**Kick-off: micro linear servo actuator**

Customers who build robot hands, small grippers and laboratory fixtures want straight-line motion from a unit they can wire like a hobby servo. Most now build their own from a rotary servo and a linkage, which is bulky and loses position under load. We want a micro linear servo actuator with its own drive electronics. Plan for 5,000 a year.

**Performance**
- Stroke 30 mm, rated speed 10.5 mm/s.
- 64 N push or pull at 50% duty; 128 N peak at 20% duty. Both ends are pinned, so the load is axial.
- Holds 64 N with the supply cut.
- Backlash at the rod no more than 0.05 mm.
- Knows its position at power-up, without a homing run.

**Size and mass**
- At most 72 mm long when retracted, from rear mounting seat to rod tip.
- At most 16.5 mm wide, because units stand side by side, and 38 mm high.
- At most 60 g.

**Interfaces**
- Rod end: M3 female.
- Rear: M2.5 female on the rod axis, for our existing hinge. Its screw enters 3.4 mm at most. Its key needs slots 2.3 mm wide and must fit in two positions, 90 degrees apart.
- 12 V supply. Pulse or half-duplex serial control. Two three-pin connectors at 2.5 mm pitch, so that units can be chained.

**Environment**
- -10 to 60 C, IP54.

**Cost and shop**
- Parts and labour no more than 45 euros a unit, with tooling written off over three years.
- We are a small-drive maker with our own gear cutting and plastics shop. Our finest gear hob is module 0.3. Assembly is by hand at the bench, so avoid fits that need skilled adjustment on every unit.

## Design

**Fitting 30 mm of stroke into 72 mm**

The worst loads are 128 N, push and pull, and a jam. Output power is small, 64 N x 10.5 mm/s = 0.67 W. Length is the hard part.

Along the rod axis I need the stroke, a nut and overrun: 30 + 7.6 + 1 = 38.6 mm. Gears and thrust bearings take 14.6 mm behind that; guide, seal and front wall take 4.3 mm ahead. The case is therefore 57.5 mm long. The hinge seat adds 2.6 mm and the retracted tip 3.8 mm, 63.9 mm in all. A motor in line with the screw would add its 28.2 mm and reach 92 mm. So I fold the drive: the motor lies above the rod and points rearward, and spur gears bring the motion down to a screw that runs inside a hollow rod. Putting the motor beside the rod would break the width limit.

**A screw that holds by itself**

A ball screw would save current but runs backwards under load, and a brake costs money and length. I take a single-start trapezoidal screw, 4 mm with 1 mm lead. On a mean diameter of 3.5 mm the slope is 1/(3.5π) = 0.091. With friction of 0.16, the 15 degree flanks give 0.166, so the screw locks. A 2 mm lead would have a slope of 0.18 and creep.

The screw needs 64 N x 1.75 mm x 0.26 = 29 mN m at rated load, 58 at peak. It is stainless 303; the nut is phosphor bronze. At full retraction the nut's first millimetre hangs over the thread relief, leaving 3.2 turns engaged. At about 5.1 mm² a turn, 128 N gives 8 MPa, which greased bronze bears.

The rod is stainless tube in effect, 5.5 mm outside and 4.2 inside, turned and then ground for its seal. An acetal guide moulded round the nut has a lug in a slot in the housing floor. It takes the screw's torque: 58 mN m at 4.8 mm is 12 N. The nut leans on the screw with the same force. Some 25 mm ahead of the front bush, that bends the screw's 2.9 mm relief to about 125 MPa. That reverses with every turn at the relief's sharp corners, so fatigue must be worked out there, and a radius drawn, before release.

**Thirty to one, no finer than module 0.3**

The motor is a coreless 12 V type, 12 x 28.2 mm, 25,000 rpm free and 11 mN m at stall. One millimetre of lead at 10.5 mm/s means 630 rpm, so I want about 30:1.

Two stages would be cheaper. The motor's 1.5 mm shaft needs at least a 9-tooth pinion, whose root is 2.1 mm. Pairs of 9:47 and 8:46 then give the ratio, but the larger wheel measures 14.55 mm over its tips. With 0.3 mm of room a side and 1 mm walls the case would be over 17 mm wide, past the limit. Three stages, 9:22, 9:23 and 8:38, make 29.7:1 and fit a 15 mm case. Their 25 degree flanks need a hob to match; whether ours does must be checked.

At 91% a stage the motor gives 29/29.7/0.75 = 1.3 mN m at rated load and 2.6 at peak. A 20,500 rpm winding would fall to about 18,100 rpm at rated load, or 10.2 mm/s, short of 10.5 even before losses in the bridge. The faster one draws about 22% more current, 0.43 A at 64 N and 0.73 A at 128 N. In its 4.5 ohm that makes 0.83 and 2.4 W of heat, or 0.42 and 0.48 W on average at the two duties.

The last pair carries 58/5.7 = 10 N on its teeth, about 690 MPa of contact pressure at the pitch point and an estimated 900 or more low on the pinion's flank. Both gears are hardened 420 stainless, which bears about 1,000 MPa lastingly. The two middle wheels are lightly loaded, and here the cost aim decides: acetal, moulded straight onto their splined steel pinions, with no hobbing and no fitting. The second wheel sees 3.9 N. Over 3 mm of width, with a form factor of 0.3 and a notch factor of 1.5, that is 22 MPa, against about 25 MPa that acetal bears lastingly. At 2 mm width it would be 32 MPa. The first wheel carries less than half the force, so 2 mm is enough. At 60 C acetal bears less, so the second wheel must be worked out warm, and its material changed if it falls short. The motor pinion is aluminium 7075, bonded on the shaft's flat so that the motor bears no pressing force.

Teeth this small are 0.68 mm tall at most, so centre distances matter. Moulded holes would wander. The gear pins' holes in cover and plate are drilled in a jig after moulding, to 0.04 mm of position.

**Where push and pull end up**

In a push the screw is driven rearward. A shoulder on it meets a 3 x 6 mm thrust ball bearing, which rests through a shim on a flanged bronze bush. That bush also holds the M2.5 thread, so the load reaches the hinge by a short path. In a pull, a collar loads a 4 x 8 mm thrust bearing against the gearbox plate. The plate hangs on the gear cover by six case screws, about 21 N each at 128 N if they share evenly.

Backlash is the thread's 0.016 mm, the end play, and what the nut turns as its lug changes sides in the slot: 0.2/(2π x 4.8) x 1 mm = 0.007 mm. I hold the end play under 0.01 mm with one picked shim. That is a measuring step on every unit, but it takes no fitting skill.

**The case**

Milling a thin-walled aluminium case 5,000 times a year would eat the cost target. Six PA6-GF30 mouldings replace it: gear cover, gearbox plate, rod housing, motor housing, front cap and sensor cover. Most walls are 1 mm with 0.6 degree draft. The rod housing needs four slides, for the tunnel, the front and both sides. Twelve tapping screws form their own threads, which saves inserts.

For IP54 the stepped seams overlap and are filled with silicone grease. An O-ring wipes the rod, and a foam gasket closes the connector shroud.

**Position, board and wires**

A motor encoder forgets its place without power. A linear potentiometer does not. Its track is stuck to the sensor cover under the rod, and its wiper is staked to the nut guide's lug, so it reads the rod itself and misses none of the screw's play.

The board lies above the motor, with both bus connectors standing on it. Two motor leads and three sensor leads end in keyed plugs underneath. The sensor's plug rises through a slot in the rod housing's far side.

Stalled at 12 V, the motor could push about 540 N and strip the acetal wheels. The controller must therefore hold the current to 1.04 A, about 190 N.

**Building and opening it**

The plate is the base. Front bush, pins, first gear pair and screw go in from the rear, then nut and rod are run on. The motor comes after them, because it blocks the turning lug. Second gear pair, rear bearing, shim and cover close the gearbox. Rod housing, sensor cover, board, motor housing and front cap follow, then the cross pin and rod end.

To renew the track, the cross pin and the upper housing come off to reach the plug; the gearbox stays screwed shut. The wiper stays on the nut, so a worn wiper means a deeper strip-down.

**Check against the brief**

- Stroke: met, 30 mm, with 0.5 mm to a hard stop at each end.
- Speed: not yet shown. Unloaded it is 14.0 mm/s; at 64 N it is 25,000 x (1 - 1.3/11)/29.7/60 = 12.4 mm/s before losses in the bridge and its reverse-polarity diode. Each volt lost there costs 25,000/12/29.7/60 = 1.2 mm/s. I allow 1 V, which leaves 11.2 mm/s, 7% over on a guess. The real loss, the motor's tolerance and its warm winding must be worked in, and the gear ratio lowered if they take more.
- 64 N and 128 N: the thread bears them by calculation. The screw's fatigue and the warm second wheel are to be worked out. The last gear pair's flanks, the front bush, the thrust bearings, the case screws' grip in plastic and the heating at both duties are to be tested.
- Holding 64 N unpowered: to be tested. By calculation it holds while thread friction stays above 0.09, but slippery grease and vibration eat into that.
- Backlash: 0.033 mm when new by nominal sizes, against 0.05, but not proven. Thread and slot have no tolerances in the model yet; these must be set to add no more than 0.017 mm. Wear is to be tested.
- Position at power-up: met in hardware, as the track's 33 mm cover the 31 mm between the stops. Reading it is to be tested with the firmware.
- Size: met, 63.9 mm long of 72, 15 mm wide of 16.5, 34.2 mm high of 38.
- Mass: met, 52 g of 60.
- Interfaces: threads, slots, supply and connectors met. M3 and M2.5 threads, a 3.4 mm thread depth with 0.2 mm to spare before the screw's end, crossed 2.3 mm slots, 12 V and two three-pin connectors. Pulse and serial control are to be tested, once the firmware is written.
- Temperature and IP54: to be tested. The seams have no gasket.
- Cost: not costed. It must be, with tooling spread over 15,000 units, before moulds are ordered. Moulded case, moulded-on wheels, tapping screws and the potentiometer serve it.

Some weak spots stay open. A jam at 190 N puts about 32 MPa on the second wheel's roots, under yield but above what acetal bears for long, so the firmware, still unwritten, must cut the drive after one second. With every hole at its limit, I estimate that the second stage's contact ratio falls close to 1; that needs a running test, and tighter holes or bores if it runs rough. At full stroke the nut stands close behind the guide bush, so the rod tolerates little side load.

design.py (build123d, millimetres) builds the pieces and their assembly, and ends with product, the parts list, where each made piece names the folder of its shop programs. Its other words: bodies: what moves as one, the first standing still; joins: how the copies of a body hold; joints: a tree, each at 0 in the pose drawn; flexible: thin and springy; stops: copies that meet at the end of a range; couples: gears, screws, belts and cables; cables: drawn only; order: each copy with the way it comes from, and how far; show: about six seconds of the product at work; stands: false if it is held, hung or bolted down; mounted: what a wall, door or bench holds; bends: pressed aside as the other moves; in_place: wound, tied or threaded where it sits; yearly: how many are made in a year; spec: the ratings, loads, sizes and flows of such a product; lead: screwed in along its way; drives: what moves each axis; tools: tool points with their payload; tolerances: datums, sizes and fits that matter, by piece. Part 1 of 2:

FILE: design.py
"""Micro linear servo actuator, 12 V, 64 N, 30 mm stroke: coreless motor, 30:1 spur train, lead screw, potentiometer."""

import math
from collections import namedtuple

from build123d import *


# ---- Case. Its pieces share one origin: the rear face, the middle plane and the underside.
CASE_L, CASE_W, CASE_H = 57.5, 15, 29.9
HALF = CASE_W / 2
WALL = 1
DRAFT = 0.6
SLOPE = math.tan(math.radians(DRAFT))
SHUT = math.tan(math.radians(3))  # slope of the steps in a seam
PLAY = 0.1  # between case pieces that slide together
SEAM_PLAY = 0.04  # at the steps, keys and tongues of the seams, which no screw draws shut
LIP_T, LIP_H, LIP_Y = 0.8, 1, 6.6  # lips behind the seams: thickness, height and outer face
PILOT_PLAY = 0.02  # a side, on the pilots that set cover, plate and rod housing in line
BEVEL, SMALL_BEVEL = 0.9, 0.5
LEAD_IN = 0.3
REAMING = 0.2  # stock in the moulded seats that are reamed
AXIS_Z = 9.5  # rod and lead screw
MOTOR_Z = 21
SEAM_Z = 14.5

# Seams of the gearbox
COVER_X, COVER_TOP_X, COVER_FOOT_X = 9.1, 6.8, 6.1
COVER_TOP_Z, COVER_FOOT_Z, GEARBOX_H = 23.5, 4.4, 29.7
PLATE_X, MOTOR_X, EAR_X, EAR_Z = 14.6, 13.3, 11, 25.5
KEY_X, KEY_Z, KEY_H = 11, 20.35, 1.9  # keys of the gear cover, in the plate's sides
FOOT_KEY_W, FOOT_KEY_L = 6, 1.2
TAB_X, TAB_Z, TAB_H = 18.1, 7.5, 5.2  # tabs of the plate, in the rod housing's sides
TUNNEL_PILOT_L, TUNNEL_PILOT_GAP = 2, 8  # pilot of the plate, in the rod housing's tunnel; the nut passes between its halves

# Gear cover
BACK_Z, BACK_ANGLE = 15, 14  # where the back begins to slope
SHOULDER_Z, SHOULDER_R, SPINE_W = 24.8, 0.8, 7
TOP_SEAT_X, MID_SEAT_X, FOOT_SEAT_X = 4.3, 1.7, 3.7
CHIN_X, CHIN_Z = 2.6, 3.5
MOUNT_W, MOUNT_H, MOUNT_RISE, MOUNT_R = 11, 9.8, 2.9, 12  # domed seat of the hinge
MOUNT_SLOT_W, MOUNT_FLOOR_X, MOUNT_RECESS_D = 2.3, -1, 5.6
MID_POCKET_D = 3.8
MOUNT_THREAD, MOUNT_THREAD_L, MOUNT_BUSH_D, MOUNT_FLANGE_T = 2.5, 3.4, 4.5, 0.8  # M2.5, the rear mounting thread, for a screw that enters 3.4 at most; its bush is flanged on the inside

# Case screws
BIG_SCREW, BIG_CLEAR, BIG_PILOT = 1.6, 1.8, 1.25
SMALL_SCREW, SMALL_CLEAR, SMALL_PILOT = 1.4, 1.5, 1.1
CORNER_Y, TOP_SCREW_Z, FOOT_SCREW_Z = 5.4, 27.6, 2
MID_SCREW_Y, MID_SCREW_Z, MID_BOSS_R = 5.9, 13, 1.3
TOP_SCREW_L, MID_SCREW_L, FOOT_SCREW_L, CAP_SCREW_L, SUNK_SCREW_L = 11, 12, 16, 5, 4
CAP_SCREW_Y, CAP_SCREW_Z, CAP_SEAT_X, CAP_BORE_D = 2.7, 22.3, 56.7, 3.4
SUNK_HEAD_D = 2.6
SUNK_SCREWS = [(27.4, -4.6), (27.4, 4.6), (51.1, -4.6), (45.5, 4.6)]
CORNER_BOSS_Y = 3.6  # inner face of the corner screws' bosses

# Rod housing
LABEL_X, LABEL_Z, LABEL_L, LABEL_H, LABEL_R = 37.15, 6.85, 30.4, 9.6, 1
LABEL_DEPTH, LABEL_RIM, LABEL_T = 0.5, 0.7, 0.1
TONGUE_X, TONGUE_W, TONGUE_TOP, TONGUE_IN, SLOT_TOP = 22.15, 2, 21.9, 6.05, 22.3
TUNNEL_W, TUNNEL_H, TUNNEL_R = 10.4, 7.7, 1  # at its front end
CHEEK_X, CHEEK_RAMP, CHEEK_GAP = 45.5, 3, 7.6  # guide the nut at the outer end of its stroke, and wall in the sensor wires
DECK_W, DECK_Z = 12.6, 15.4  # spigot of the motor housing
GUIDE_SLOT_W = 3
POST_X, POST_Y, POST_L, POST_W, PEG_L, PEG_W = 44, 5.4, 2.4, 1.6, 1.2, 0.8  # carry the board
PIN_X, PIN_Z, PIN_D, PIN_L, PIN_HOLE_D = 55.1, 17.1, 1.5, 14, 1.8
LUG_L, LUG_W, LUG_Y, LUG_TOP = 2.7, 2, 5, 18.8  # the front cap's walls are thickened up to these lugs
LID_X, LID_STEP_X, LID_END_X, LID_NECK_W, LID_W, LID_T, LID_R = 13.4, 25.2, 55.6, 6.9, 12.4, 1.2, 1.2
CORING_X, CORING_Y, CORING_D = 54.1, 4.7, 2
BAY_W, BAY_TOP, SUNK_BOSS_W = 11, 4.2, 2.9  # room of the potentiometer

# Motor housing and front cap
COLLAR_X, CAP_X = 15.6, 52.6
PANEL_SINK = 0.1
ROOF_STEP_X, ROOF_Z, ROOF_T = 26.7, 30.6, 0.9
BUMP_X, BUMP_L, BUMP_H = 38.1, 7.4, 0.7
NOSE_BEVEL = 1.7
SHROUD_END_X, SHROUD_W, SHROUD_Z, SHROUD_R = 27.8, 13, 34.2, 1
SHROUD_X = (COLLAR_X + SHROUD_END_X) / 2
SOCKET_L, SOCKET_W = 10.3, 11.1
SPIGOT_L, CAP_PAD_X, CAP_BOSS_D = 0.6, 55.8, 3.4
RIB_X, RIB_L, RIB_Y = 29.6, 2, 5.3  # hold the board down between its ledge and its posts
WINDOW_D, WINDOW_FLANGE_D, WINDOW_T, WINDOW_L = 2, 3.4, 1, 1.1

# ---- Drive
MOTOR_D, MOTOR_L, SHAFT_D, SHAFT_L, SHAFT_FLAT, FLAT_L = 12, 28.2, 1.5, 5.6, 0.15, 4.1
PILOT_D, PILOT_L = 6, 1
MOTOR_HOLE_R, MOTOR_HOLE_ANGLE, MOTOR_HOLE_L, MOTOR_SCREW_L = 4.6, 26, 2.5, 3  # 2 x M1.6 in its face
TERMINAL_R, TERMINAL_L, TERMINAL_ANGLE = 4.6, 3, 45
MODULE, PRESSURE_ANGLE, BACKLASH, ROOT_ROUND = 0.3, 25, 0.025, 0.09  # the steep flank thickens the roots of the plastic teeth
SHIFT, TIP_CUT = 0.25, 0.06  # the tip cut comes off a pinion's diameter, to leave a land on its teeth
Gear = namedtuple("Gear", "teeth shift")
MOTOR_PINION, SECOND_PINION, THIRD_PINION = (Gear(teeth, SHIFT) for teeth in (9, 9, 8))
FIRST_WHEEL, SECOND_WHEEL, OUTPUT_GEAR = (Gear(teeth, -SHIFT) for teeth in (22, 23, 38))
FIRST_ANGLE = 33  # of the first pin, from straight below the motor
FLOOR_X, ROOM_Y, ROOM_TOP = 11.9, 5.75, 24.6  # gear room in the plate: floor, sides and ceiling
BULGE_Z = (6.5, 7.5, 18, 19)  # where the room widens round the gears
END_PLAY = 0.1
MOTOR_PINION_L, MOTOR_PINION_BORE = 2.4, 1.53  # slides on and is bonded: the motor's shaft bears no pressing
MOTOR_PINION_X = MOTOR_X - SHAFT_L + FLAT_L - MOTOR_PINION_L  # it stops on the end of the shaft's flat
FIRST_X, FIRST_W = 9.6, 2
SECOND_X, SECOND_W = 3.9, 3
OUTPUT_X, OUTPUT_W = 7.2, 2
SECOND_PINION_X, THIRD_PINION_END_X = 3.7, 9.3
SECOND_PINION_L, THIRD_PINION_L = FIRST_X + FIRST_W - SECOND_PINION_X, THIRD_PINION_END_X - SECOND_X
SPLINE_H = 0.3  # the pinions' teeth, turned down to this height, drive the wheels
GATE_R, GATE_WELL_D, GATE_WELL_H = 2.05, 0.9, 0.4  # a wheel's gate is sunk below its face
GEAR_PIN_D, GEAR_PIN_L, GEAR_BORE, GEAR_BOSS_R, GEAR_RIB_R = 1, 11, 1.03, 1.4, 1.1
GEAR_PIN_X = MOTOR_X - GEAR_PIN_L  # pressed in flush with the plate's motor face; cover and motor shut them in
GEAR_PIN_ROOM = 0.4  # under the pins' ends, in the cover's blind holes
GEAR_BAND = [0, 0.02]  # on the pins' holes and the pinions' bores, whose play parts the teeth
REAR_THRUST, FRONT_THRUST = (3, 6, 2.8), (4, 8, 3.5)  # bore, outside, height; the rear one takes the push, the front one the pull
SHIM_T = 0.2  # picked from 0.05 to 0.35 at assembly, to bring the screw's end play under 0.01
SCREW_D, LEAD, CREST_D, CORE_D, THREAD_ANGLE, THREAD_ROOT_W = 4, 1, 3.94, 2.9, 30, 0.35  # Tr 4 x 1; its crests pass the front bush
SCREW_END_X, SEAT_D, SCREW_COLLAR_D, SCREW_COLLAR_L, RELIEF_W = 50.4, 5, 5.8, 0.4, 1.6
GROOVE_D = 2.92  # the thread runs out just clear of its relief
JOURNAL_PLAY, SEAT_PRESS = 0.03, 0.02  # off the screw's journals; on its seat for the output gear, which the collar holds square
SCREW_BUSH_D, SCREW_FLANGE_T = 5.6, 0.4
REAR_THRUST_X, FRONT_THRUST_X = OUTPUT_X - END_PLAY - REAR_THRUST[2], OUTPUT_X + OUTPUT_W + SCREW_COLLAR_L
SCREW_BUSH_X = FRONT_THRUST_X + FRONT_THRUST[2]
DECK_X = REAR_THRUST_X - SHIM_T - MOUNT_FLANGE_T  # face of the gear cover under the mounting bush's flange
SCREW_X = MOUNT_FLOOR_X + MOUNT_THREAD_L + 2 * END_PLAY

# ---- Rod
STROKE, EXTENDED = 30, 14.3
OVERRUN = 0.5  # from each end of the stroke to its hard stop
ROD_D, ROD_L, ROD_BORE = 5.5, 39.5, 4.2
FINE_PITCH = 0.5
ROD_PILOT_D, ROD_PILOT_L, ROD_THREAD_L = 4.97, 0.9, 3.4  # M5.5 x 0.5 into the drive nut
TIP_L, TIP_FLATS, TIP_ANGLE, TIP_BEVEL = 2.5, 4.5, 10, 0.4
STEM_D, STEM_L, STEM_NECK_D, STEM_NECK_L, STEM_TAP_L = 4.5, 6.1, 3.8, 1.3, 6.6  # M4.5 x 0.5
TIP_THREAD, TIP_THREAD_L, TIP_DRILL, TIP_DRILL_L = 3, 4, 2.5, 4.9  # M3, the rod-end thread
NUT_D, NUT_THREAD_L, NUT_BORE, NUT_ROOT_D = 7, 4.2, 3, 4.1
NUT_L = NUT_THREAD_L + ROD_THREAD_L
WAIST_D, WAIST_Z, WAIST_L = 5.6, 0.6, 3  # knurled groove of the nut, which its guide is moulded into
GUIDE_D, GUIDE_LUG_W, GUIDE_LUG_H, GUIDE_L = 7.4, 2.8, 5.6, 6.6  # the lug's height is from the axis
STUD_D, STUD_HEAD_D, STUD_HEAD_H, STUDS = 0.9, 1.3, 0.3, (3, 5.4)  # staked over the wiper
NUT_X = PLATE_X + OVERRUN + EXTENDED
STOP_X = PLATE_X + NUT_L + STROKE + 2 * OVERRUN  # the guide bush's flange
BUSH_D, BUSH_BORE, BUSH_L, FLANGE_W, FLANGE_H, FLANGE_T = 7.1, 5.6, 2.5, 7.4, 7.5, 0.8
BUSH_TAB_L = 7.9  # the potentiometer's track stands behind this tab, whose end has room for the gate's scar
SEAL_CORD, SEAL_ROOM, ROD_HOLE_D = 1, 1.2, 5.8  # an O-ring between bush and front wall wipes the rod
PRESS = 0.05  # interference of the bushes

# ---- Electrics
POT_X, POT_L, POT_W, POT_T, TRACK_Y, TRACK_W = 14.8, 38.3, 6.2, 0.8, 1.4, 1.6
POT_PEGS, POT_PEG_D = [(28, 0), (51.5, 0)], 1
WIPER_T, WIPER_W, WIPER_SET = 0.12, 0.8, 0.3  # its fingers are bent this much further than they sit
WIRE_X, WIRE_PITCH, WIRE_Y, WIRE_SLOT_L, WIRE_SLOT_W = 49, 1.27, 5.3, 4.2, 1.3  # the slot passes the sensor's plug
BOARD_Z, BOARD_T, BOARD_W, BOARD_X, BOARD_END_X = 27.4, 0.8, 12.2, 15.8, 51.3
BOARD_TOP = BOARD_Z + BOARD_T
BOARD_NECK_X, BOARD_NECK_W, BOARD_R = 11.9, 6.4, 0.5
HEADER_L, HEADER_W, HEADER_H, HEADER_PITCH, HEADER_BACK, HEADER_Y, HEADER_HOLE = 9.9, 4.9, 6, 2.5, 1.8, 3.6, 0.85  # Molex 5267
Connector = namedtuple("Connector", "pins pitch length width height plug_length plug_width mated")
MOTOR_PLUG, MOTOR_PLUG_AT = Connector(2, 1.25, 4.25, 3.2, 4.2, 3.4, 2.3, 5.7), (49.3, -2.4)  # Molex PicoBlade, under the board
SENSOR_PLUG, SENSOR_PLUG_AT = Connector(3, 0.8, 4.6, 2, 2.3, 3.8, 1.2, 3.4), (48, 3.9)  # JST SUR, under the board
PLUG_GRIP, MOTOR_PIN_OFFSET, MOTOR_PIN_HOLE = 0.02, 0.45, 0.5
MOTOR_PINS = [(MOTOR_PLUG_AT[0] + MOTOR_PIN_OFFSET, MOTOR_PLUG_AT[1] + k * MOTOR_PLUG.pitch) for k in (-0.5, 0.5)]
THERMISTOR_AT = (39.3, 2.8)  # under the board, beside the crown of the motor's can; heat paste bridges the gap
SENSOR_PADS = [(WIRE_X + k * WIRE_PITCH, WIRE_Y) for k in (-1, 0, 1)]
PAD_X, PAD_L, PAD_W, PAD_T = 27, 22, 4, 0.5
GASKET_L, GASKET_T = 2 * (SHROUD_X - BOARD_X), 1.2  # squeezed to 0.8 between board and roof
HEADER_BODY_Y = HEADER_Y + HEADER_BACK - HEADER_W / 2

LOW = (Align.CENTER, Align.CENTER, Align.MIN)
SIDES = (-1, 1)


# ---- Places of the gears, as (y, z)
def spacing(pinion, wheel):
    return MODULE * (pinion.teeth + wheel.teeth) / 2


def bearing_to(a, b):
    return math.degrees(math.atan2(b[1] - a[1], b[0] - a[0]))


def step(a, length, angle):
    return a[0] + length * math.cos(math.radians(angle)), a[1] + length * math.sin(math.radians(angle))


def corner(a, to_a, b, to_b):
    """The point that lies to_a from a and to_b from b."""
    span = math.dist(a, b)
    return step(a, to_a, bearing_to(a, b) - math.degrees(math.acos((to_a**2 + span**2 - to_b**2) / (2 * to_a * span))))


def meshed(at, teeth, mate_at, mate_teeth, mate_angle):
    """The angle at which a gear's teeth fall into its mate's gaps."""
    line = bearing_to(mate_at, at)
    return line + 180 + 180 / teeth + (line - mate_angle) * mate_teeth / teeth


MOTOR_AT, SCREW_AT = (0, MOTOR_Z), (0, AXIS_Z)
FIRST_AT = step(MOTOR_AT, spacing(MOTOR_PINION, FIRST_WHEEL), FIRST_ANGLE - 90)
SECOND_AT = corner(FIRST_AT, spacing(SECOND_PINION, SECOND_WHEEL), SCREW_AT, spacing(THIRD_PINION, OUTPUT_GEAR))
SECOND_TURN = meshed(SECOND_AT, THIRD_PINION.teeth, SCREW_AT, OUTPUT_GEAR.teeth, 0)
FIRST_TURN = meshed(FIRST_AT, SECOND_PINION.teeth, SECOND_AT, SECOND_WHEEL.teeth, SECOND_TURN)
MOTOR_TURN = meshed(MOTOR_AT, MOTOR_PINION.teeth, FIRST_AT, FIRST_WHEEL.teeth, FIRST_TURN)
COVER_BOSSES = [(FIRST_AT, SECOND_PINION_X - END_PLAY), (SECOND_AT, SECOND_X - END_PLAY)]  # place and face of the gear pins' bosses
PLATE_BOSSES = [(FIRST_AT, FIRST_X + FIRST_W + END_PLAY), (SECOND_AT, THIRD_PINION_END_X + END_PLAY)]

TOP_SCREWS = [(s * CORNER_Y, TOP_SCREW_Z) for s in SIDES]
MID_SCREWS = [(s * MID_SCREW_Y, MID_SCREW_Z) for s in SIDES]
FOOT_SCREWS = [(s * CORNER_Y, FOOT_SCREW_Z) for s in SIDES]
MOTOR_SCREWS = [step(MOTOR_AT, s * MOTOR_HOLE_R, MOTOR_HOLE_ANGLE) for s in SIDES]
CAP_SCREWS = [(s * CAP_SCREW_Y, CAP_SCREW_Z) for s in SIDES]


# ---- Sketches and tool bodies that several pieces use
def across(x):
    """The plane across the case at x; sketches on it are in (y, z)."""
    return Plane.YZ.offset(x)


def level(z):
    return Plane.XY.offset(z)


def flank(side, y):
    """The plane along the case at y on that side, facing out; sketches on the near one are in (x, z)."""
    return Plane((0, side * y, 0), x_dir=(-side, 0, 0), z_dir=(0, side, 0))


def back_x(z):
    return (z - BACK_Z) * math.tan(math.radians(BACK_ANGLE))


def outline(plane, points, radius=0):
    anticlockwise = sum(a[0] * b[1] - a[1] * b[0] for a, b in zip(points, points[1:] + points[:1])) > 0
    with BuildSketch(plane) as sketch:
        Polygon(*(points if anticlockwise else points[::-1]), align=None)
        if radius:
            fillet(sketch.vertices(), radius)
    return sketch.sketch


def patch(plane, u0, u1, v0, v1, radius=0):
    return outline(plane, [(u0, v0), (u1, v0), (u1, v1), (u0, v1)], radius)


def discs(plane, places, d):
    with BuildSketch(plane) as sketch:
        with Locations(*places):
            Circle(d / 2)
    return sketch.sketch


def mirrored(half):
    """A whole outline from its points on the +y side, given as (y, z)."""
    return half + [(-y, z) for y, z in reversed(half)]


def plan(half):
    """A whole outline from its points on the -y side, given as (x, y)."""
    return half + [(x, -y) for x, y in reversed(half)]


def gear_outline(gear):
    """Involute teeth with rounded roots, the first on +x."""
    teeth, shift = gear
    pitch, angle = MODULE * teeth / 2, math.radians(PRESSURE_ANGLE)
    base, root, tip = pitch * math.cos(angle), root_d(gear) / 2, tip_d(gear) / 2
    half = (MODULE * (math.pi / 2 + 2 * shift * math.tan(angle)) - BACKLASH) / (2 * pitch) + math.tan(angle) - angle
    foot = root + ROOT_ROUND
    start = max(base, foot)
    radii = [start + (tip - start) * f for f in (0, 0.1, 0.35, 0.65, 1)]
    slopes = [math.acos(min(base / r, 1)) for r in radii]
    halves = [math.degrees(half - math.tan(a) + a) for a in slopes]
    land = halves[0] + math.degrees(ROOT_ROUND / root)
    with BuildSketch() as sketch:
        with BuildLine():
            for k in range(teeth):
                middle = 360 * k / teeth
                for side in SIDES:
                    flank_angle = middle + side * halves[0]
                    Spline(*[step((0, 0), r, middle + side * h) for r, h in zip(radii, halves)])
                    if base > foot:
                        Line(step((0, 0), foot, flank_angle), step((0, 0), base, flank_angle))
                    TangentArc(step((0, 0), foot, flank_angle), step((0, 0), root, middle + side * land), tangent=step((0, 0), -1, flank_angle - side * math.degrees(slopes[0])))
                CenterArc((0, 0), tip, middle - halves[-1], 2 * halves[-1])
                CenterArc((0, 0), root, middle + land, 360 / teeth - 2 * land)
        make_face()
    return sketch.sketch


def tip_d(gear):
    return MODULE * (gear.teeth + 2 + 2 * gear.shift) - (TIP_CUT if gear.shift > 0 else 0)


def root_d(gear):
    return MODULE * (gear.teeth - 2.5 + 2 * gear.shift)


def spline_d(pinion):
    return root_d(pinion) + 2 * SPLINE_H


def turned(points):
    """Half section (radius, z) of a round piece."""
    return outline(Plane.XZ, points)


def drafted_skin(x, height, length):
    """The case's section at x, drafted toward the rear."""
    section = [(HALF - BEVEL, 0), (HALF, BEVEL), (HALF, height - BEVEL), (HALF - BEVEL, height)]
    with BuildPart() as skin:
        extrude(outline(across(x), mirrored(section)), amount=-length, taper=DRAFT)
    return skin.part


def cover_seam(play=0):
    """The seam of gear cover and plate in the side view, from below."""
    foot, top = COVER_FOOT_Z + play, COVER_TOP_Z - play
    return [(COVER_FOOT_X, -WALL), (COVER_FOOT_X, foot - (COVER_X - COVER_FOOT_X) * SHUT), (COVER_X, foot), (COVER_X, top), (COVER_TOP_X, top + (COVER_X - COVER_TOP_X) * SHUT), (COVER_TOP_X, CASE_H + WALL)]


def plate_seam():
    """The plate's front in the side view, from below."""
    return [(PLATE_X, -WALL), (PLATE_X, SEAM_Z - (PLATE_X - MOTOR_X) * SHUT), (MOTOR_X, SEAM_Z), (MOTOR_X, EAR_Z - (MOTOR_X - EAR_X) * SHUT), (EAR_X, EAR_Z), (EAR_X, CASE_H + WALL)]


def half_at(x):
    return HALF - (PLATE_X - x) * SLOPE


def lip_outlines(play=0):
    """The plate's lips behind the two steps of the gear cover's seam, in the side view."""
    return [patch(Plane.XZ, COVER_FOOT_X, KEY_X, COVER_FOOT_Z - LIP_H, COVER_FOOT_Z + LIP_H + play), patch(Plane.XZ, COVER_TOP_X, KEY_X, COVER_TOP_Z - LIP_H - play, COVER_TOP_Z + LIP_H)]


def tunnel_section(x, play=0):
    """The rod housing's tunnel, drafted toward its open rear end."""
    more = (STOP_X + FLANGE_T - x) * SLOPE - play
    half_w, half_h = TUNNEL_W / 2 + more, TUNNEL_H / 2 + more
    return patch(across(x), -half_w, half_w, AXIS_Z - half_h, AXIS_Z + half_h, TUNNEL_R + more)


# ---- Moulded case
def gear_cover_room():
    """The hollow of the gear cover, open to the front."""
    inner = half_at(COVER_X) - WALL
    deck_z, ceiling = MID_SCREW_Z + MID_POCKET_D / 2 + WALL, COVER_TOP_Z - WALL
    with BuildPart() as room:
        extrude(patch(across(COVER_X), -inner, inner, COVER_FOOT_Z + WALL, ceiling, SMALL_BEVEL), amount=WALL - COVER_X, taper=DRAFT)
        extrude(patch(across(COVER_X), WALL - SPINE_W / 2, SPINE_W / 2 - WALL, MOTOR_Z, GEARBOX_H - 1.1 * WALL, SMALL_BEVEL), amount=WALL - COVER_X, taper=DRAFT)
        extrude(outline(Plane.XZ, [(-WALL, BACK_Z), (1.2 * WALL, BACK_Z), (back_x(CASE_H) + 1.2 * WALL, CASE_H), (-WALL, CASE_H)]), amount=HALF, both=True, mode=Mode.SUBTRACT)
        # Deck that carries the mounting bush and the middle screws, and bosses of the gear pins
        extrude(patch(across(DECK_X), -HALF, HALF, MID_SCREW_Z - MID_POCKET_D / 2 - WALL, deck_z), amount=-DECK_X, taper=-DRAFT, mode=Mode.SUBTRACT)
        extrude(discs(across(DECK_X), [SCREW_AT], REAR_THRUST[1] + 3 * WALL), amount=-DECK_X, taper=-DRAFT, mode=Mode.SUBTRACT)
        for at, x in COVER_BOSSES:
            extrude(discs(across(x), [at], 2 * GEAR_BOSS_R), amount=-x, taper=-DRAFT, mode=Mode.SUBTRACT)
        # Room of the output gear and the middle screws, and rebate of the plate's lips
        extrude(discs(across(COVER_FOOT_X), [SCREW_AT], tip_d(OUTPUT_GEAR) + 2 * LEAD_IN), amount=COVER_X - COVER_FOOT_X, taper=-DRAFT)
        for at in MID_SCREWS:
            extrude(discs(across(DECK_X), [at], SMALL_CLEAR), amount=COVER_X - DECK_X, taper=-DRAFT)
        for rebate in lip_outlines(PLAY):
            extrude(rebate, amount=LIP_Y + PILOT_PLAY, both=True)
        extrude(discs(across(DECK_X), [SCREW_AT], MOUNT_BUSH_D + 2 * LEAD_IN), amount=-LEAD_IN, taper=45)
        for at, x in COVER_BOSSES:
            extrude(discs(across(x), [at], GEAR_PIN_D + LEAD_IN), amount=-LEAD_IN / 2, taper=45)
    return room.part


def make_gear_cover(drilled=True):
    top, bottom = GEARBOX_H - (PLATE_X - TOP_SEAT_X) * SLOPE, (PLATE_X - FOOT_SEAT_X) * SLOPE
    back = [(TOP_SEAT_X + WALL, CASE_H + WALL), (TOP_SEAT_X, top - SMALL_BEVEL), (TOP_SEAT_X, SHOULDER_Z), (back_x(SHOULDER_Z), SHOULDER_Z - PLAY), (0, BACK_Z), (0, COVER_FOOT_Z + 2 * END_PLAY),
            (FOOT_SEAT_X, COVER_FOOT_Z), (FOOT_SEAT_X, bottom + SMALL_BEVEL), (FOOT_SEAT_X + WALL, -WALL)]
    spine = [(TOP_SEAT_X + WALL, MOTOR_Z), (TOP_SEAT_X + WALL, CASE_H), (back_x(CASE_H - BEVEL) + BEVEL, CASE_H), (back_x(CASE_H - BEVEL), CASE_H - BEVEL), (back_x(MOTOR_Z), MOTOR_Z)]
    chin = [(WALL, COVER_FOOT_Z + WALL), (WALL, COVER_FOOT_Z), (CHIN_X, CHIN_Z), (FOOT_SEAT_X, WALL), (FOOT_SEAT_X + WALL, WALL), (FOOT_SEAT_X + WALL, COVER_FOOT_Z + WALL)]
    with BuildPart() as mount:
        extrude(patch(across(WALL), -MOUNT_W / 2, MOUNT_W / 2, AXIS_Z - MOUNT_H / 2 + LEAD_IN, AXIS_Z + MOUNT_H / 2 + END_PLAY, BEVEL), amount=-MOUNT_RISE - WALL, taper=DRAFT)
        with Locations((MOUNT_R - MOUNT_RISE, *SCREW_AT)):
            Sphere(MOUNT_R, mode=Mode.INTERSECT)
        with BuildSketch(across(MOUNT_FLOOR_X)):  # cross slots: the hinge can be turned by 90 degrees
            with Locations(SCREW_AT):
                Rectangle(CASE_W, MOUNT_SLOT_W)
                Rectangle(MOUNT_SLOT_W, CASE_W)
                Circle(MOUNT_RECESS_D / 2)
        extrude(amount=-MOUNT_RISE, mode=Mode.SUBTRACT)
    with BuildPart() as cover:
        extrude(outline(Plane.XZ, cover_seam(PILOT_PLAY) + back), amount=HALF, both=True)
        fillet([e for e in cover.edges().filter_by(Axis.Y) if e.center().X < FOOT_SEAT_X - WALL and abs(e.center().Z - BACK_Z) > WALL], SHOULDER_R)
        chamfer([e for e in cover.edges() if abs(e.center().Y) > HALF - PLAY and e.center().X < TOP_SEAT_X + BEVEL], SMALL_BEVEL)
        extrude(outline(Plane.XZ, spine), amount=SPINE_W / 2, both=True)
        extrude(outline(Plane.XZ, chin), amount=SPINE_W / 2, both=True)
        add(mount.part)
        add(drafted_skin(PLATE_X, GEARBOX_H, PLATE_X + MOUNT_RISE), mode=Mode.INTERSECT)
        for side in SIDES:
            with BuildSketch(across(MID_SEAT_X)):  # pocket of the middle screw's head
                with Locations((side * (MID_SCREW_Y - LEAD_IN + MID_POCKET_D / 2), MID_SCREW_Z)):
                    SlotCenterToCenter(MID_POCKET_D, MID_POCKET_D)
            extrude(amount=-MID_SEAT_X - MOUNT_RISE, taper=-DRAFT, mode=Mode.SUBTRACT)
            extrude(patch(across(COVER_X), side * (LIP_Y + PILOT_PLAY), side * half_at(COVER_X), KEY_Z - KEY_H / 2, KEY_Z + KEY_H / 2), amount=KEY_X - PLAY - COVER_X)
        extrude(patch(across(COVER_FOOT_X), -FOOT_KEY_W / 2, FOOT_KEY_W / 2, HALF - half_at(COVER_FOOT_X), WALL), amount=FOOT_KEY_L)
        add(gear_cover_room(), mode=Mode.SUBTRACT)
        extrude(discs(across(0), TOP_SCREWS + FOOT_SCREWS, BIG_CLEAR), amount=COVER_X, mode=Mode.SUBTRACT)
        extrude(discs(across(MID_SEAT_X), MID_SCREWS, SMALL_CLEAR), amount=DECK_X - MID_SEAT_X, mode=Mode.SUBTRACT)
        # The bush's seat is reamed and the pins' holes are drilled in one jig
        extrude(discs(across(MOUNT_FLOOR_X), [SCREW_AT], MOUNT_BUSH_D - (0 if drilled else REAMING)), amount=DECK_X - MOUNT_FLOOR_X, mode=Mode.SUBTRACT)
        if drilled:
            extrude(discs(across(GEAR_PIN_X - GEAR_PIN_ROOM), [FIRST_AT, SECOND_AT], GEAR_PIN_D), amount=SECOND_X, mode=Mode.SUBTRACT)
    return cover.part


def make_gearbox_plate(drilled=True):
    bulge, pocket = half_at(COVER_X) - WALL - PLAY, CORNER_BOSS_Y - LEAD_IN
    seat_x, stock = SCREW_BUSH_X + SCREW_FLANGE_T, 0 if drilled else REAMING
    with BuildPart() as pilot:
        extrude(tunnel_section(PLATE_X, PILOT_PLAY), amount=TUNNEL_PILOT_L, taper=DRAFT)
        chamfer(pilot.edges().group_by(Axis.X)[-1], LEAD_IN)
        extrude(patch(across(PLATE_X), -TUNNEL_PILOT_GAP / 2, TUNNEL_PILOT_GAP / 2, 0, SEAM_Z), amount=TUNNEL_PILOT_L, mode=Mode.SUBTRACT)
    with BuildPart() as lips:  # they lap the steps of the gear cover's seam, and are its pilot
        for lip in lip_outlines():
            extrude(lip, amount=LIP_Y, both=True)
        chamfer([e for e in lips.edges().filter_by(Axis.Z) if e.center().X < COVER_X], 2 * END_PLAY)
    with BuildPart() as plate:
        extrude(outline(Plane.XZ, plate_seam() + cover_seam()[::-1]), amount=HALF, both=True)
        add(drafted_skin(PLATE_X, GEARBOX_H, PLATE_X), mode=Mode.INTERSECT)
        add([pilot.part, lips.part])
        # Ledge for the board, lip under the motor housing's roof, and tabs
        extrude(patch(across(EAR_X), -BOARD_NECK_W / 2, BOARD_NECK_W / 2, EAR_Z - WALL, BOARD_Z), amount=MOTOR_X - EAR_X)
        extrude(patch(across(EAR_X), -BOARD_NECK_W / 2, BOARD_NECK_W / 2, BOARD_Z, CASE_H - ROOF_T - SEAM_PLAY), amount=LIP_T)
        for side in SIDES:
            extrude(patch(across(PLATE_X), side * (HALF - WALL), side * HALF, TAB_Z - TAB_H / 2, TAB_Z + TAB_H / 2), amount=TAB_X - PLATE_X, taper=DRAFT)
        # Gear room, and the pockets between the corner screws
        room = [(ROOM_Y, COVER_FOOT_Z), *zip((ROOM_Y, bulge, bulge, ROOM_Y), BULGE_Z), (ROOM_Y, ROOM_TOP)]
        extrude(outline(across(FLOOR_X), mirrored(room), SMALL_BEVEL), amount=COVER_FOOT_X - FLOOR_X, taper=-DRAFT, mode=Mode.SUBTRACT)
        for z0, z1, x in ((2 * WALL, AXIS_Z, FLOOR_X), (MOTOR_Z, GEARBOX_H - 1.1 * WALL, EAR_X - WALL)):
            extrude(patch(across(x), -pocket, pocket, z0, z1, SMALL_BEVEL), amount=COVER_FOOT_X - x, taper=-DRAFT, mode=Mode.SUBTRACT)
        extrude(discs(across(FIRST_X), [SCREW_AT], tip_d(OUTPUT_GEAR) + 2 * LEAD_IN), amount=COVER_FOOT_X - FIRST_X, taper=-DRAFT, mode=Mode.SUBTRACT)
        # Blind notches for the keys of the gear cover and the neck of the sensor cover
        for side in SIDES:
            extrude(patch(across(KEY_X), side * LIP_Y, side * CASE_W, KEY_Z - KEY_H / 2 - PLAY, KEY_Z + KEY_H / 2 + PLAY), amount=COVER_X - KEY_X, mode=Mode.SUBTRACT)
        extrude(patch(across(COVER_FOOT_X), -FOOT_KEY_W / 2 - PLAY, FOOT_KEY_W / 2 + PLAY, -WALL, WALL + SEAM_PLAY), amount=FOOT_KEY_L + PLAY, mode=Mode.SUBTRACT)
        extrude(patch(across(PLATE_X), -LID_NECK_W / 2 - PLAY, LID_NECK_W / 2 + PLAY, -WALL, LID_T), amount=LID_X - PLAY - PLATE_X, mode=Mode.SUBTRACT)
        # Bosses of the middle screws
        for y, z in MID_SCREWS:
            with BuildSketch(across(FLOOR_X)):
                with Locations((y, z)):
                    Circle(MID_BOSS_R)
                    Rectangle(MID_BOSS_R, 2 * MID_BOSS_R, align=(Align.MIN if y > 0 else Align.MAX, Align.CENTER))
            extrude(amount=FIRST_X - FLOOR_X)
        # Thrust faces of the gear pairs; a rib ties the tall one to the wall
        for at, x in PLATE_BOSSES:
            extrude(discs(across(FLOOR_X), [at], 2 * GEAR_RIB_R), amount=x - FLOOR_X)
            extrude(discs(across(x), [at], GEAR_PIN_D + LEAD_IN), amount=LEAD_IN / 2, taper=45, mode=Mode.SUBTRACT)
        extrude(patch(across(FLOOR_X), -LIP_Y, SECOND_AT[0] - GEAR_PIN_D / 2 - LEAD_IN, SECOND_AT[1] - WALL / 2, SECOND_AT[1] + WALL / 2), amount=FIRST_X - FLOOR_X)
        # Pocket of the thrust bearing, and screw holes
        extrude(discs(across(seat_x), [SCREW_AT], FRONT_THRUST[1] + 2 * PLAY), amount=FLOOR_X - seat_x, taper=-DRAFT, mode=Mode.SUBTRACT)
        extrude(discs(across(FLOOR_X), MOTOR_SCREWS, BIG_CLEAR), amount=MOTOR_X - FLOOR_X, mode=Mode.SUBTRACT)
        extrude(discs(across(0), TOP_SCREWS, BIG_CLEAR), amount=PLATE_X, mode=Mode.SUBTRACT)
        for at in FOOT_SCREWS:
            extrude(discs(across(PLATE_X), [at], BIG_CLEAR), amount=COVER_FOOT_X - PLATE_X, taper=-DRAFT, mode=Mode.SUBTRACT)
        extrude(discs(across(FIRST_X), MID_SCREWS, SMALL_CLEAR + PLAY), amount=COVER_FOOT_X - FIRST_X, mode=Mode.SUBTRACT)
        extrude(discs(across(FIRST_X), MID_SCREWS, SMALL_PILOT), amount=PLATE_X - FIRST_X, mode=Mode.SUBTRACT)
        # The seats of bush and motor are reamed and the pins' holes are drilled in one jig
        extrude(discs(across(seat_x), [SCREW_AT], SCREW_BUSH_D - stock), amount=PLATE_X - seat_x, mode=Mode.SUBTRACT)
        extrude(discs(across(FLOOR_X), [MOTOR_AT], PILOT_D - stock), amount=MOTOR_X - FLOOR_X, mode=Mode.SUBTRACT)
        extrude(discs(across(MOTOR_X), [MOTOR_AT], PILOT_D + 2 * LEAD_IN), amount=-LEAD_IN, taper=45, mode=Mode.SUBTRACT)
        if drilled:
            extrude(discs(across(MOTOR_X), [FIRST_AT, SECOND_AT], GEAR_PIN_D), amount=COVER_X - MOTOR_X, mode=Mode.SUBTRACT)
    return plate.part


def lid_outline(z, grow=0):
    neck, wide = LID_NECK_W / 2 + grow, LID_W / 2 + grow
    with BuildSketch(level(z)) as sketch:
        Polygon(*plan([(LID_X - grow, -neck), (LID_STEP_X - grow, -neck), (LID_STEP_X - grow, -wide), (LID_END_X + grow, -wide)]), align=None)
        fillet([v for v in sketch.vertices() if abs(v.Y) > neck + PLAY], LID_R + grow)
    return sketch.sketch


def rod_tunnel():
    """The way of the drive nut and the seat of guide bush and O-ring."""
    end = STOP_X + FLANGE_T
    with BuildPart() as tunnel:
        extrude(tunnel_section(end), amount=PLATE_X - end, taper=-DRAFT)
        for side in SIDES:
            cheek = [(CHEEK_X - CHEEK_RAMP, HALF), (CHEEK_X, CHEEK_GAP / 2 + (end - CHEEK_X) * SLOPE), (end, CHEEK_GAP / 2), (end, HALF)]
            extrude(outline(Plane.XY, [(x, side * y) for x, y in cheek]), amount=SEAM_Z, mode=Mode.SUBTRACT)
        extrude(discs(across(end), [SCREW_AT], BUSH_D), amount=BUSH_L + SEAL_ROOM - FLANGE_T)
        extrude(discs(across(end), [SCREW_AT], BUSH_D + LEAD_IN), amount=LEAD_IN / 2, taper=45)
    return tunnel.part


def make_rod_housing():
    lean = (TONGUE_TOP - SEAM_Z) * SLOPE
    with BuildPart() as housing:
        extrude(patch(across(PLATE_X), -HALF, HALF, 0, SEAM_Z), amount=CASE_L - PLATE_X)
        chamfer([e for e in housing.edges() if e.center().X > PLATE_X + PLAY and e.center().Z < SEAM_Z - PLAY], BEVEL)
        # Deck with the motor's cradle, board posts and the lugs of the cross pin
        extrude(patch(level(SEAM_Z), PLATE_X, CAP_X - WALL - 2 * PLAY, -DECK_W / 2, DECK_W / 2), amount=DECK_Z - SEAM_Z)
        extrude(discs(across(PLATE_X), [MOTOR_AT], MOTOR_D + 2 * PLAY), amount=MOTOR_X + MOTOR_L + LEAD_IN - PLATE_X, mode=Mode.SUBTRACT)
        for side in SIDES:
            y = side * POST_Y
            extrude(patch(level(DECK_Z), POST_X - POST_L / 2, POST_X + POST_L / 2, y - POST_W / 2, y + POST_W / 2), amount=BOARD_Z - DECK_Z, taper=DRAFT)
            extrude(patch(level(BOARD_Z), POST_X - PEG_L / 2, POST_X + PEG_L / 2, side * (BOARD_W / 2 - PLAY - PEG_W), side * (BOARD_W / 2 - PLAY), LEAD_IN), amount=BOARD_T - END_PLAY)
            extrude(patch(level(SEAM_Z), PIN_X - LUG_L / 2 - LEAD_IN, PIN_X + LUG_L / 2 - END_PLAY, side * (LUG_Y - LUG_W), side * LUG_Y), amount=LUG_TOP - SEAM_Z, taper=DRAFT)
            # Tongue that keys the motor housing, with a tip that shuts the top of its slot; label recess, pocket of the plate's tab
            extrude(patch(level(SEAM_Z), TONGUE_X - TONGUE_W / 2, TONGUE_X + TONGUE_W / 2, side * TONGUE_IN, side * (HALF - LEAD_IN)), amount=TONGUE_TOP - SEAM_Z, taper=DRAFT)
            extrude(patch(level(TONGUE_TOP), TONGUE_X - TONGUE_W / 2 + lean, TONGUE_X + TONGUE_W / 2 - lean, side * (TONGUE_IN + lean), side * (TONGUE_IN + lean + LIP_T)), amount=SLOT_TOP - SEAM_PLAY - TONGUE_TOP)
            with BuildSketch(flank(side, HALF - LABEL_DEPTH)):
                with Locations((-side * LABEL_X, LABEL_Z)):
                    RectangleRounded(LABEL_L + 2 * END_PLAY, LABEL_H + 2 * END_PLAY, LABEL_R)
            extrude(amount=LABEL_DEPTH, taper=-math.degrees(math.atan(LABEL_RIM / LABEL_DEPTH)), mode=Mode.SUBTRACT)
            extrude(patch(across(PLATE_X), side * (HALF - WALL - PLAY), side * CASE_W, TAB_Z - TAB_H / 2 - PLAY, TAB_Z + TAB_H / 2 + PLAY), amount=TAB_X + PLAY - PLATE_X, mode=Mode.SUBTRACT)
        add(rod_tunnel(), mode=Mode.SUBTRACT)
        extrude(discs(across(STOP_X), [SCREW_AT], ROD_HOLE_D), amount=CASE_L - STOP_X, mode=Mode.SUBTRACT)
        # Underside: rebate of the sensor cover, the potentiometer's bay, the slot that guides the nut's lug
        extrude(lid_outline(0, PLAY), amount=LID_T, mode=Mode.SUBTRACT)
        with BuildSketch(level(BAY_TOP)):
            Polygon(*plan([(LID_X, -POT_W / 2 - PLAY), (STOP_X, -POT_W / 2 - PLAY)]), align=None)
            Polygon(*plan([(SUNK_SCREWS[0][0], -BAY_W / 2), (WIRE_X + 2 * WIRE_PITCH, -BAY_W / 2)]), align=None)
            for x, y in SUNK_SCREWS:
                with Locations((x, math.copysign(POT_W / 2 + PLAY + LID_W / 2, y))):
                    Rectangle(SUNK_BOSS_W, LID_W, mode=Mode.SUBTRACT)
        extrude(amount=LID_T - BAY_TOP, mode=Mode.SUBTRACT)
        extrude(patch(level(LID_T), LID_X, STOP_X + FLANGE_T, -GUIDE_SLOT_W / 2, GUIDE_SLOT_W / 2), amount=AXIS_Z - TUNNEL_H / 2 + LEAD_IN - LID_T, mode=Mode.SUBTRACT)
        for side in SIDES:  # the front corners are cored
            extrude(discs(level(LID_T), [(CORING_X, side * CORING_Y)], CORING_D), amount=BAY_TOP + SMALL_BEVEL - LID_T, taper=DRAFT, mode=Mode.SUBTRACT)
        # The sensor's plug and wires rise through the far cheek
        slot = patch(level(AXIS_Z), WIRE_X - WIRE_SLOT_L / 2, WIRE_X + WIRE_SLOT_L / 2, WIRE_Y - WIRE_SLOT_W / 2, WIRE_Y + WIRE_SLOT_W / 2, LEAD_IN)
        for z in (LID_T, DECK_Z):
            extrude(slot, amount=z - AXIS_Z, taper=-DRAFT, mode=Mode.SUBTRACT)
        extrude(patch(level(SEAM_Z), WIRE_X - WIRE_SLOT_L / 2 - PLAY, WIRE_X + WIRE_SLOT_L / 2 + PLAY, WIRE_Y, HALF), amount=DECK_Z - SEAM_Z, mode=Mode.SUBTRACT)
        extrude(discs(level(LID_T), SUNK_SCREWS, SMALL_PILOT), amount=SUNK_SCREW_L + SMALL_BEVEL - LID_T, mode=Mode.SUBTRACT)
        extrude(discs(across(PLATE_X), FOOT_SCREWS, BIG_PILOT), amount=FOOT_SEAT_X + FOOT_SCREW_L + 0.6 - PLATE_X, mode=Mode.SUBTRACT)
        extrude(discs(Plane.XZ, [(PIN_X, PIN_Z)], PIN_D), amount=HALF, both=True, mode=Mode.SUBTRACT)
    return housing.part


def leaning(half, x0, x1, top=SHROUD_Z, bevel=LEAD_IN):
    """A length of the motor housing's section: drafted upward from the seam, its top edges bevelled."""
    narrow = half - (top - bevel - SEAM_Z) * SLOPE
    with BuildPart() as body:
        extrude(outline(across(x0), mirrored([(half, SEAM_Z), (narrow, top - bevel), (narrow - bevel, top)])), amount=x1 - x0)
    return body.part


def cap_hollow(x, shrink=0):
    """The section inside the front cap."""
    half = HALF - WALL - shrink
    return outline(across(x), mirrored([(half, SEAM_Z - WALL), (half - (ROOF_Z - SEAM_Z) * SLOPE, ROOF_Z - 1.5 * WALL - shrink)]))


def motor_housing_room():
    """The hollow of the motor housing, open below and behind."""
    inner, low, high = HALF - PANEL_SINK - WALL, CASE_H - ROOF_T, ROOF_Z - ROOF_T
    end, lip = CAP_X - WALL, EAR_X + LIP_T + PLAY
    side_view = [(EAR_X, SEAM_Z), (end, SEAM_Z), (end - (high - SEAM_Z) * SLOPE, high), (BUMP_X + BUMP_L / 2 - WALL, high), (BUMP_X + BUMP_L / 2 - 1.5 * WALL, ROOF_Z + BUMP_H - WINDOW_L),
                 (BUMP_X - BUMP_L / 2 + 1.5 * WALL, ROOF_Z + BUMP_H - WINDOW_L), (BUMP_X - BUMP_L / 2 + WALL, high), (SHROUD_END_X, high), (SHROUD_END_X, low),
                 (MOTOR_X, low), (MOTOR_X, BOARD_TOP + 2 * PLAY), (lip, BOARD_TOP + 2 * PLAY), (lip, low), (EAR_X, low)]
    with BuildPart() as room:
        extrude(outline(Plane.XZ, side_view), amount=HALF, both=True)
        add(leaning(inner, EAR_X, CAP_X), mode=Mode.INTERSECT)
        for side in SIDES:
            # Ears for the top screws, bevelled to clear the motor, and ribs on the board's edges
            extrude(patch(level(EAR_Z - PLAY), EAR_X - WALL, COLLAR_X, side * CORNER_BOSS_Y, side * CASE_W), amount=CASE_H - EAR_Z, taper=-DRAFT, mode=Mode.SUBTRACT)
            extrude(patch(level(BOARD_TOP), RIB_X - RIB_L / 2, RIB_X + RIB_L / 2, side * RIB_Y, side * CASE_W), amount=ROOF_Z - BOARD_TOP, mode=Mode.SUBTRACT)
        extrude(discs(across(EAR_X), [MOTOR_AT], MOTOR_D + 2 * END_PLAY), amount=COLLAR_X + WALL - EAR_X)
    return room.part

def make_motor_housing():
    half, crown = HALF - PANEL_SINK, ROOF_Z + BUMP_H
    collar = [(MOTOR_X, SEAM_Z), (COLLAR_X, SEAM_Z), (COLLAR_X, CASE_H), (EAR_X, CASE_H), (EAR_X, EAR_Z + SEAM_PLAY), (MOTOR_X, EAR_Z + SEAM_PLAY - (MOTOR_X - EAR_X) * SHUT)]
    with BuildPart() as bump:
        add(leaning(half, BUMP_X - BUMP_L / 2, BUMP_X + BUMP_L / 2, crown))
        chamfer(bump.edges().filter_by(Axis.Y).group_by(Axis.Z)[-1], BUMP_H)
    with BuildPart() as housing:
        extrude(outline(Plane.XZ, collar), amount=HALF, both=True)
        add(drafted_skin(COLLAR_X, CASE_H, COLLAR_X), mode=Mode.INTERSECT)
        add(leaning(half, COLLAR_X, ROOF_STEP_X, CASE_H))
        add(leaning(half, ROOF_STEP_X, CAP_X, ROOF_Z))
        add(bump.part)
        extrude(patch(level(CASE_H), COLLAR_X, SHROUD_END_X, -SHROUD_W / 2, SHROUD_W / 2, SHROUD_R), amount=SHROUD_Z - CASE_H, taper=DRAFT)
        # Spigot and screw bosses of the front cap
        extrude(cap_hollow(CAP_X, PLAY), amount=SPIGOT_L)
        extrude(patch(level(SEAM_Z), CAP_X, CASE_L, -HALF, HALF), amount=-2 * WALL, mode=Mode.SUBTRACT)
        extrude(discs(across(CAP_X + SPIGOT_L), CAP_SCREWS, CAP_BOSS_D), amount=CAP_PAD_X - CAP_X - SPIGOT_L, taper=DRAFT)
        add(motor_housing_room(), mode=Mode.SUBTRACT)
        extrude(patch(level(BOARD_TOP), SHROUD_X - SOCKET_L / 2, SHROUD_X + SOCKET_L / 2, -SOCKET_W / 2, SOCKET_W / 2), amount=SHROUD_Z - BOARD_TOP, taper=-DRAFT, mode=Mode.SUBTRACT)
        slot = TONGUE_W / 2 + SEAM_PLAY
        lean = (SLOT_TOP - SEAM_Z) * SLOPE
        extrude(outline(Plane.XZ, [(TONGUE_X - slot, SEAM_Z), (TONGUE_X + slot, SEAM_Z), (TONGUE_X + slot - lean, SLOT_TOP), (TONGUE_X - slot + lean, SLOT_TOP)]), amount=HALF, both=True, mode=Mode.SUBTRACT)
        extrude(discs(level(BOARD_TOP), [(BUMP_X, 0)], WINDOW_D), amount=SHROUD_Z - BOARD_TOP, mode=Mode.SUBTRACT)
        extrude(discs(level(crown - WINDOW_L), [(BUMP_X, 0)], WINDOW_D + 2 * LEAD_IN), amount=LEAD_IN, taper=45, mode=Mode.SUBTRACT)
        extrude(discs(across(EAR_X), TOP_SCREWS, BIG_PILOT), amount=COLLAR_X + END_PLAY - EAR_X, mode=Mode.SUBTRACT)
        extrude(discs(across(CAP_PAD_X), CAP_SCREWS, BIG_PILOT), amount=CAP_X - 2 * WALL - CAP_PAD_X, mode=Mode.SUBTRACT)
    return housing.part


def front_cap_room():
    with BuildPart() as room:
        extrude(cap_hollow(CAP_X), amount=CASE_L - WALL - CAP_X, taper=DRAFT)
        with BuildSketch(across(CAP_PAD_X)):  # pad behind the screw heads
            with Locations((0, CAP_SCREW_Z)):
                SlotCenterToCenter(2 * CAP_SCREW_Y, CAP_BORE_D + 1.6 * WALL)
        extrude(amount=WALL, mode=Mode.SUBTRACT)
        for side in SIDES:  # pads that carry the cross pin's ends
            extrude(patch(across(CASE_L), side * (LUG_Y + PLAY / 2), side * CASE_W, SEAM_Z - 2 * WALL, LUG_TOP + LEAD_IN), amount=CAP_X + SPIGOT_L + PLAY - CASE_L, taper=DRAFT, mode=Mode.SUBTRACT)
    return room.part


def make_front_cap():
    side_view = [(CAP_X, SEAM_Z), (CASE_L, SEAM_Z), (CASE_L, ROOF_Z - NOSE_BEVEL), (CASE_L - NOSE_BEVEL, ROOF_Z - (CASE_L - NOSE_BEVEL - CAP_X) * SLOPE), (CAP_X, ROOF_Z)]
    with BuildPart() as cap:
        extrude(outline(Plane.XZ, side_view), amount=HALF, both=True)
        add(leaning(HALF, CAP_X, CASE_L), mode=Mode.INTERSECT)
        chamfer([e for e in cap.edges() if abs(e.center().Y) > WALL and e.center().X > CAP_X + PLAY and e.center().Z > SEAM_Z + PLAY], SMALL_BEVEL)
        add(front_cap_room(), mode=Mode.SUBTRACT)
        extrude(discs(across(CAP_SEAT_X), CAP_SCREWS, CAP_BORE_D), amount=WALL, mode=Mode.SUBTRACT)
        extrude(discs(across(CAP_PAD_X), CAP_SCREWS, BIG_CLEAR), amount=WALL, mode=Mode.SUBTRACT)
        extrude(discs(Plane.XZ, [(PIN_X, PIN_Z)], PIN_D), amount=HALF, both=True, mode=Mode.SUBTRACT)
        for side in SIDES:
            extrude(discs(flank(side, HALF), [(-side * PIN_X, PIN_Z)], PIN_HOLE_D), amount=-LEAD_IN, mode=Mode.SUBTRACT)
    return cap.part


def make_sensor_cover():
    with BuildPart() as cover:
        extrude(lid_outline(0), amount=LID_T)
        with Locations(*[Location((x, y, 0), (180, 0, 0)) for x, y in SUNK_SCREWS]):
            CounterSinkHole(SMALL_CLEAR / 2, SUNK_HEAD_D / 2, counter_sink_angle=90)
        extrude(discs(level(LID_T), POT_PEGS, POT_PEG_D), amount=POT_T + LEAD_IN)  # pegs that locate the potentiometer's track
        chamfer(cover.edges().group_by(Axis.Z)[-1], LEAD_IN)
    return cover.part


def make_lamp_window():
    stem = (WINDOW_D - PLAY) / 2
    with BuildPart() as window:
        revolve(turned([(0, -WINDOW_T), (WINDOW_FLANGE_D / 2, -WINDOW_T), (WINDOW_FLANGE_D / 2, 0), (stem, 0), (stem, WINDOW_L - END_PLAY), (stem - END_PLAY, WINDOW_L), (0, WINDOW_L)]), Axis.Z)
    return window.part


def make_label():
    with BuildPart() as label:
        with BuildSketch():
            RectangleRounded(LABEL_L, LABEL_H, LABEL_R)
        extrude(amount=LABEL_T)
    return label.part


def make_guide_bush(bore=BUSH_BORE):
    with BuildPart() as bush:
        with BuildSketch():
            RectangleRounded(FLANGE_W, FLANGE_H, TUNNEL_R)
            Rectangle(GUIDE_LUG_W, BUSH_TAB_L, align=(Align.CENTER, Align.MAX))
        extrude(amount=FLANGE_T)
        Cylinder((BUSH_D + PRESS) / 2, BUSH_L, align=LOW)
        chamfer(bush.edges().group_by(Axis.Z)[-1], LEAD_IN)
        Hole(bore / 2)
        chamfer(bush.edges().filter_by(GeomType.CIRCLE).group_by(Axis.Z)[0].sort_by(SortBy.LENGTH)[-1], LEAD_IN + (BUSH_BORE - bore) / 2)
    return bush.part


# ---- Gear train
def make_motor_pinion():
    with BuildPart() as pinion:
        extrude(gear_outline(MOTOR_PINION), amount=MOTOR_PINION_L)
        with BuildSketch():
            Circle(MOTOR_PINION_BORE / 2)
            with Locations((MOTOR_PINION_BORE / 2 - SHAFT_FLAT, 0)):
                Rectangle(WALL, MOTOR_PINION_BORE, align=(Align.MIN, Align.CENTER), mode=Mode.SUBTRACT)
        extrude(amount=MOTOR_PINION_L, mode=Mode.SUBTRACT)
    return pinion.part


def splined_pinion(gear, length, spline):
    with BuildPart() as pinion:
        extrude(gear_outline(gear), amount=length)
        with BuildSketch(level(length)):
            Circle(tip_d(gear))
            Circle(spline_d(gear) / 2, mode=Mode.SUBTRACT)
        extrude(amount=-spline, mode=Mode.SUBTRACT)
        Hole(GEAR_BORE / 2)
    return pinion.part


def make_second_pinion():
    return splined_pinion(SECOND_PINION, SECOND_PINION_L, FIRST_W)


def make_third_pinion():
    return splined_pinion(THIRD_PINION, THIRD_PINION_L, SECOND_W)


def wheel_body(gear, width):
    with BuildPart() as wheel:
        extrude(gear_outline(gear), amount=width)
        extrude(discs(level(width), [(GATE_R, 0)], GATE_WELL_D), amount=-GATE_WELL_H, mode=Mode.SUBTRACT)
    return wheel.part


def splined_wheel(gear, width, pinion):
    with BuildPart() as spline:
        extrude(gear_outline(pinion), amount=width)
        Cylinder(spline_d(pinion) / 2, width, align=LOW, mode=Mode.INTERSECT)
    with BuildPart() as wheel:
        add(wheel_body(gear, width))
        add(spline.part, mode=Mode.SUBTRACT)
    return wheel.part


def make_first_wheel():
    return splined_wheel(FIRST_WHEEL, FIRST_W, SECOND_PINION)


def make_second_wheel():
    return splined_wheel(SECOND_WHEEL, SECOND_W, THIRD_PINION)


def make_output_gear():
    with BuildPart() as gear:
        extrude(gear_outline(OUTPUT_GEAR), amount=OUTPUT_W)
        with Locations((0, 0, OUTPUT_W)):
            CounterSinkHole(SEAT_D / 2, SEAT_D / 2 + 2 * END_PLAY, counter_sink_angle=90)
    return gear.part


MOUNT_BUSH_L = DECK_X + MOUNT_FLANGE_T - MOUNT_FLOOR_X
SCREW_BUSH_L = PLATE_X - END_PLAY - SCREW_BUSH_X


def make_mounting_bush():
    """Mounting thread and rear bearing of the screw in one. Its shank is knurled; its flange holds the pull and backs the thrust bearing."""
    tap, shank, flange, bore = MOUNT_THREAD / 2, (MOUNT_BUSH_D + PRESS) / 2, REAR_THRUST[1] / 2, REAR_THRUST[0] / 2
    under = MOUNT_BUSH_L - MOUNT_FLANGE_T
    section = [(tap, 0), (shank - LEAD_IN, 0), (shank, LEAD_IN), (shank, under), (flange, under), (flange, MOUNT_BUSH_L), (bore, MOUNT_BUSH_L), (bore, MOUNT_THREAD_L), (tap, MOUNT_THREAD_L)]
    with BuildPart() as bush:
        revolve(turned(section), Axis.Z)
    return bush.part


def make_screw_bush():
    """Front bearing of the screw; its flange backs the thrust bearing."""
    bore, shank, flange = FRONT_THRUST[0] / 2, (SCREW_BUSH_D + PRESS) / 2, FRONT_THRUST[1] / 2
    section = [(bore, 0), (flange, 0), (flange, SCREW_FLANGE_T), (shank, SCREW_FLANGE_T), (shank, SCREW_BUSH_L - LEAD_IN), (shank - LEAD_IN, SCREW_BUSH_L), (bore, SCREW_BUSH_L)]
    with BuildPart() as bush:
        revolve(turned(section), Axis.Z)
    return bush.part


# Stations along the lead screw, from its rear end
SEAT_Z, COLLAR_Z, JOURNAL_Z = OUTPUT_X - END_PLAY - SCREW_X, OUTPUT_X + OUTPUT_W - SCREW_X, FRONT_THRUST_X - SCREW_X
RELIEF_Z, SCREW_L = PLATE_X - END_PLAY - SCREW_X, SCREW_END_X - SCREW_X
THREAD_Z = RELIEF_Z + RELIEF_W / 2  # where the groove begins
NUT_THREAD_Z = (SCREW_X + THREAD_Z + LEAD / 2 - NUT_X) % LEAD - 2 * LEAD
CENTRE_D = 1.2  # centre hole


def thread_turn(root, mouth, z):
    """One turn of the trapezoidal groove, between the radii of its root and its mouth."""
    narrow = THREAD_ROOT_W / 2
    wide = narrow + abs(mouth - root) * math.tan(math.radians(THREAD_ANGLE / 2))
    with BuildPart() as groove:
        with BuildLine() as path:
            Helix(LEAD, LEAD, mouth, center=(0, 0, z))
        sweep(turned([(root, z - narrow), (mouth, z - wide), (mouth, z + wide), (root, z + narrow)]), path.line, is_frenet=True)
    return groove.part


def make_lead_screw():
    rear, front = (REAR_THRUST[0] - JOURNAL_PLAY) / 2, (FRONT_THRUST[0] - JOURNAL_PLAY) / 2
    seat, crest, core, collar = (SEAT_D + SEAT_PRESS) / 2, CREST_D / 2, CORE_D / 2, SCREW_COLLAR_D / 2
    section = [(0, 0), (rear - LEAD_IN, 0), (rear, LEAD_IN), (rear, SEAT_Z), (seat, SEAT_Z), (seat, COLLAR_Z), (collar, COLLAR_Z), (collar, JOURNAL_Z), (front, JOURNAL_Z), (front, RELIEF_Z),
               (core, RELIEF_Z), (core, RELIEF_Z + RELIEF_W), (crest, RELIEF_Z + RELIEF_W), (crest, SCREW_L - crest + core), (core, SCREW_L), (CENTRE_D / 2, SCREW_L), (0, SCREW_L - CENTRE_D / 2 / math.tan(math.radians(30)))]
    groove = thread_turn(GROOVE_D / 2, SCREW_D / 2, THREAD_Z)
    with BuildPart() as screw:
        revolve(turned(section), Axis.Z)
        for turn in range(math.ceil((SCREW_L - THREAD_Z) / LEAD) + 1):
            with Locations((0, 0, turn * LEAD)):
                add(groove, mode=Mode.SUBTRACT)
    return screw.part


# ---- Rod
def nut_body():
    radius, waist, end = NUT_D / 2, WAIST_D / 2, WAIST_Z + WAIST_L
    with BuildPart() as body:
        revolve(turned([(0, 0), (radius, 0), (radius, WAIST_Z), (waist, WAIST_Z), (waist, end), (radius, end), (radius, NUT_L), (0, NUT_L)]), Axis.Z)
    return body.part
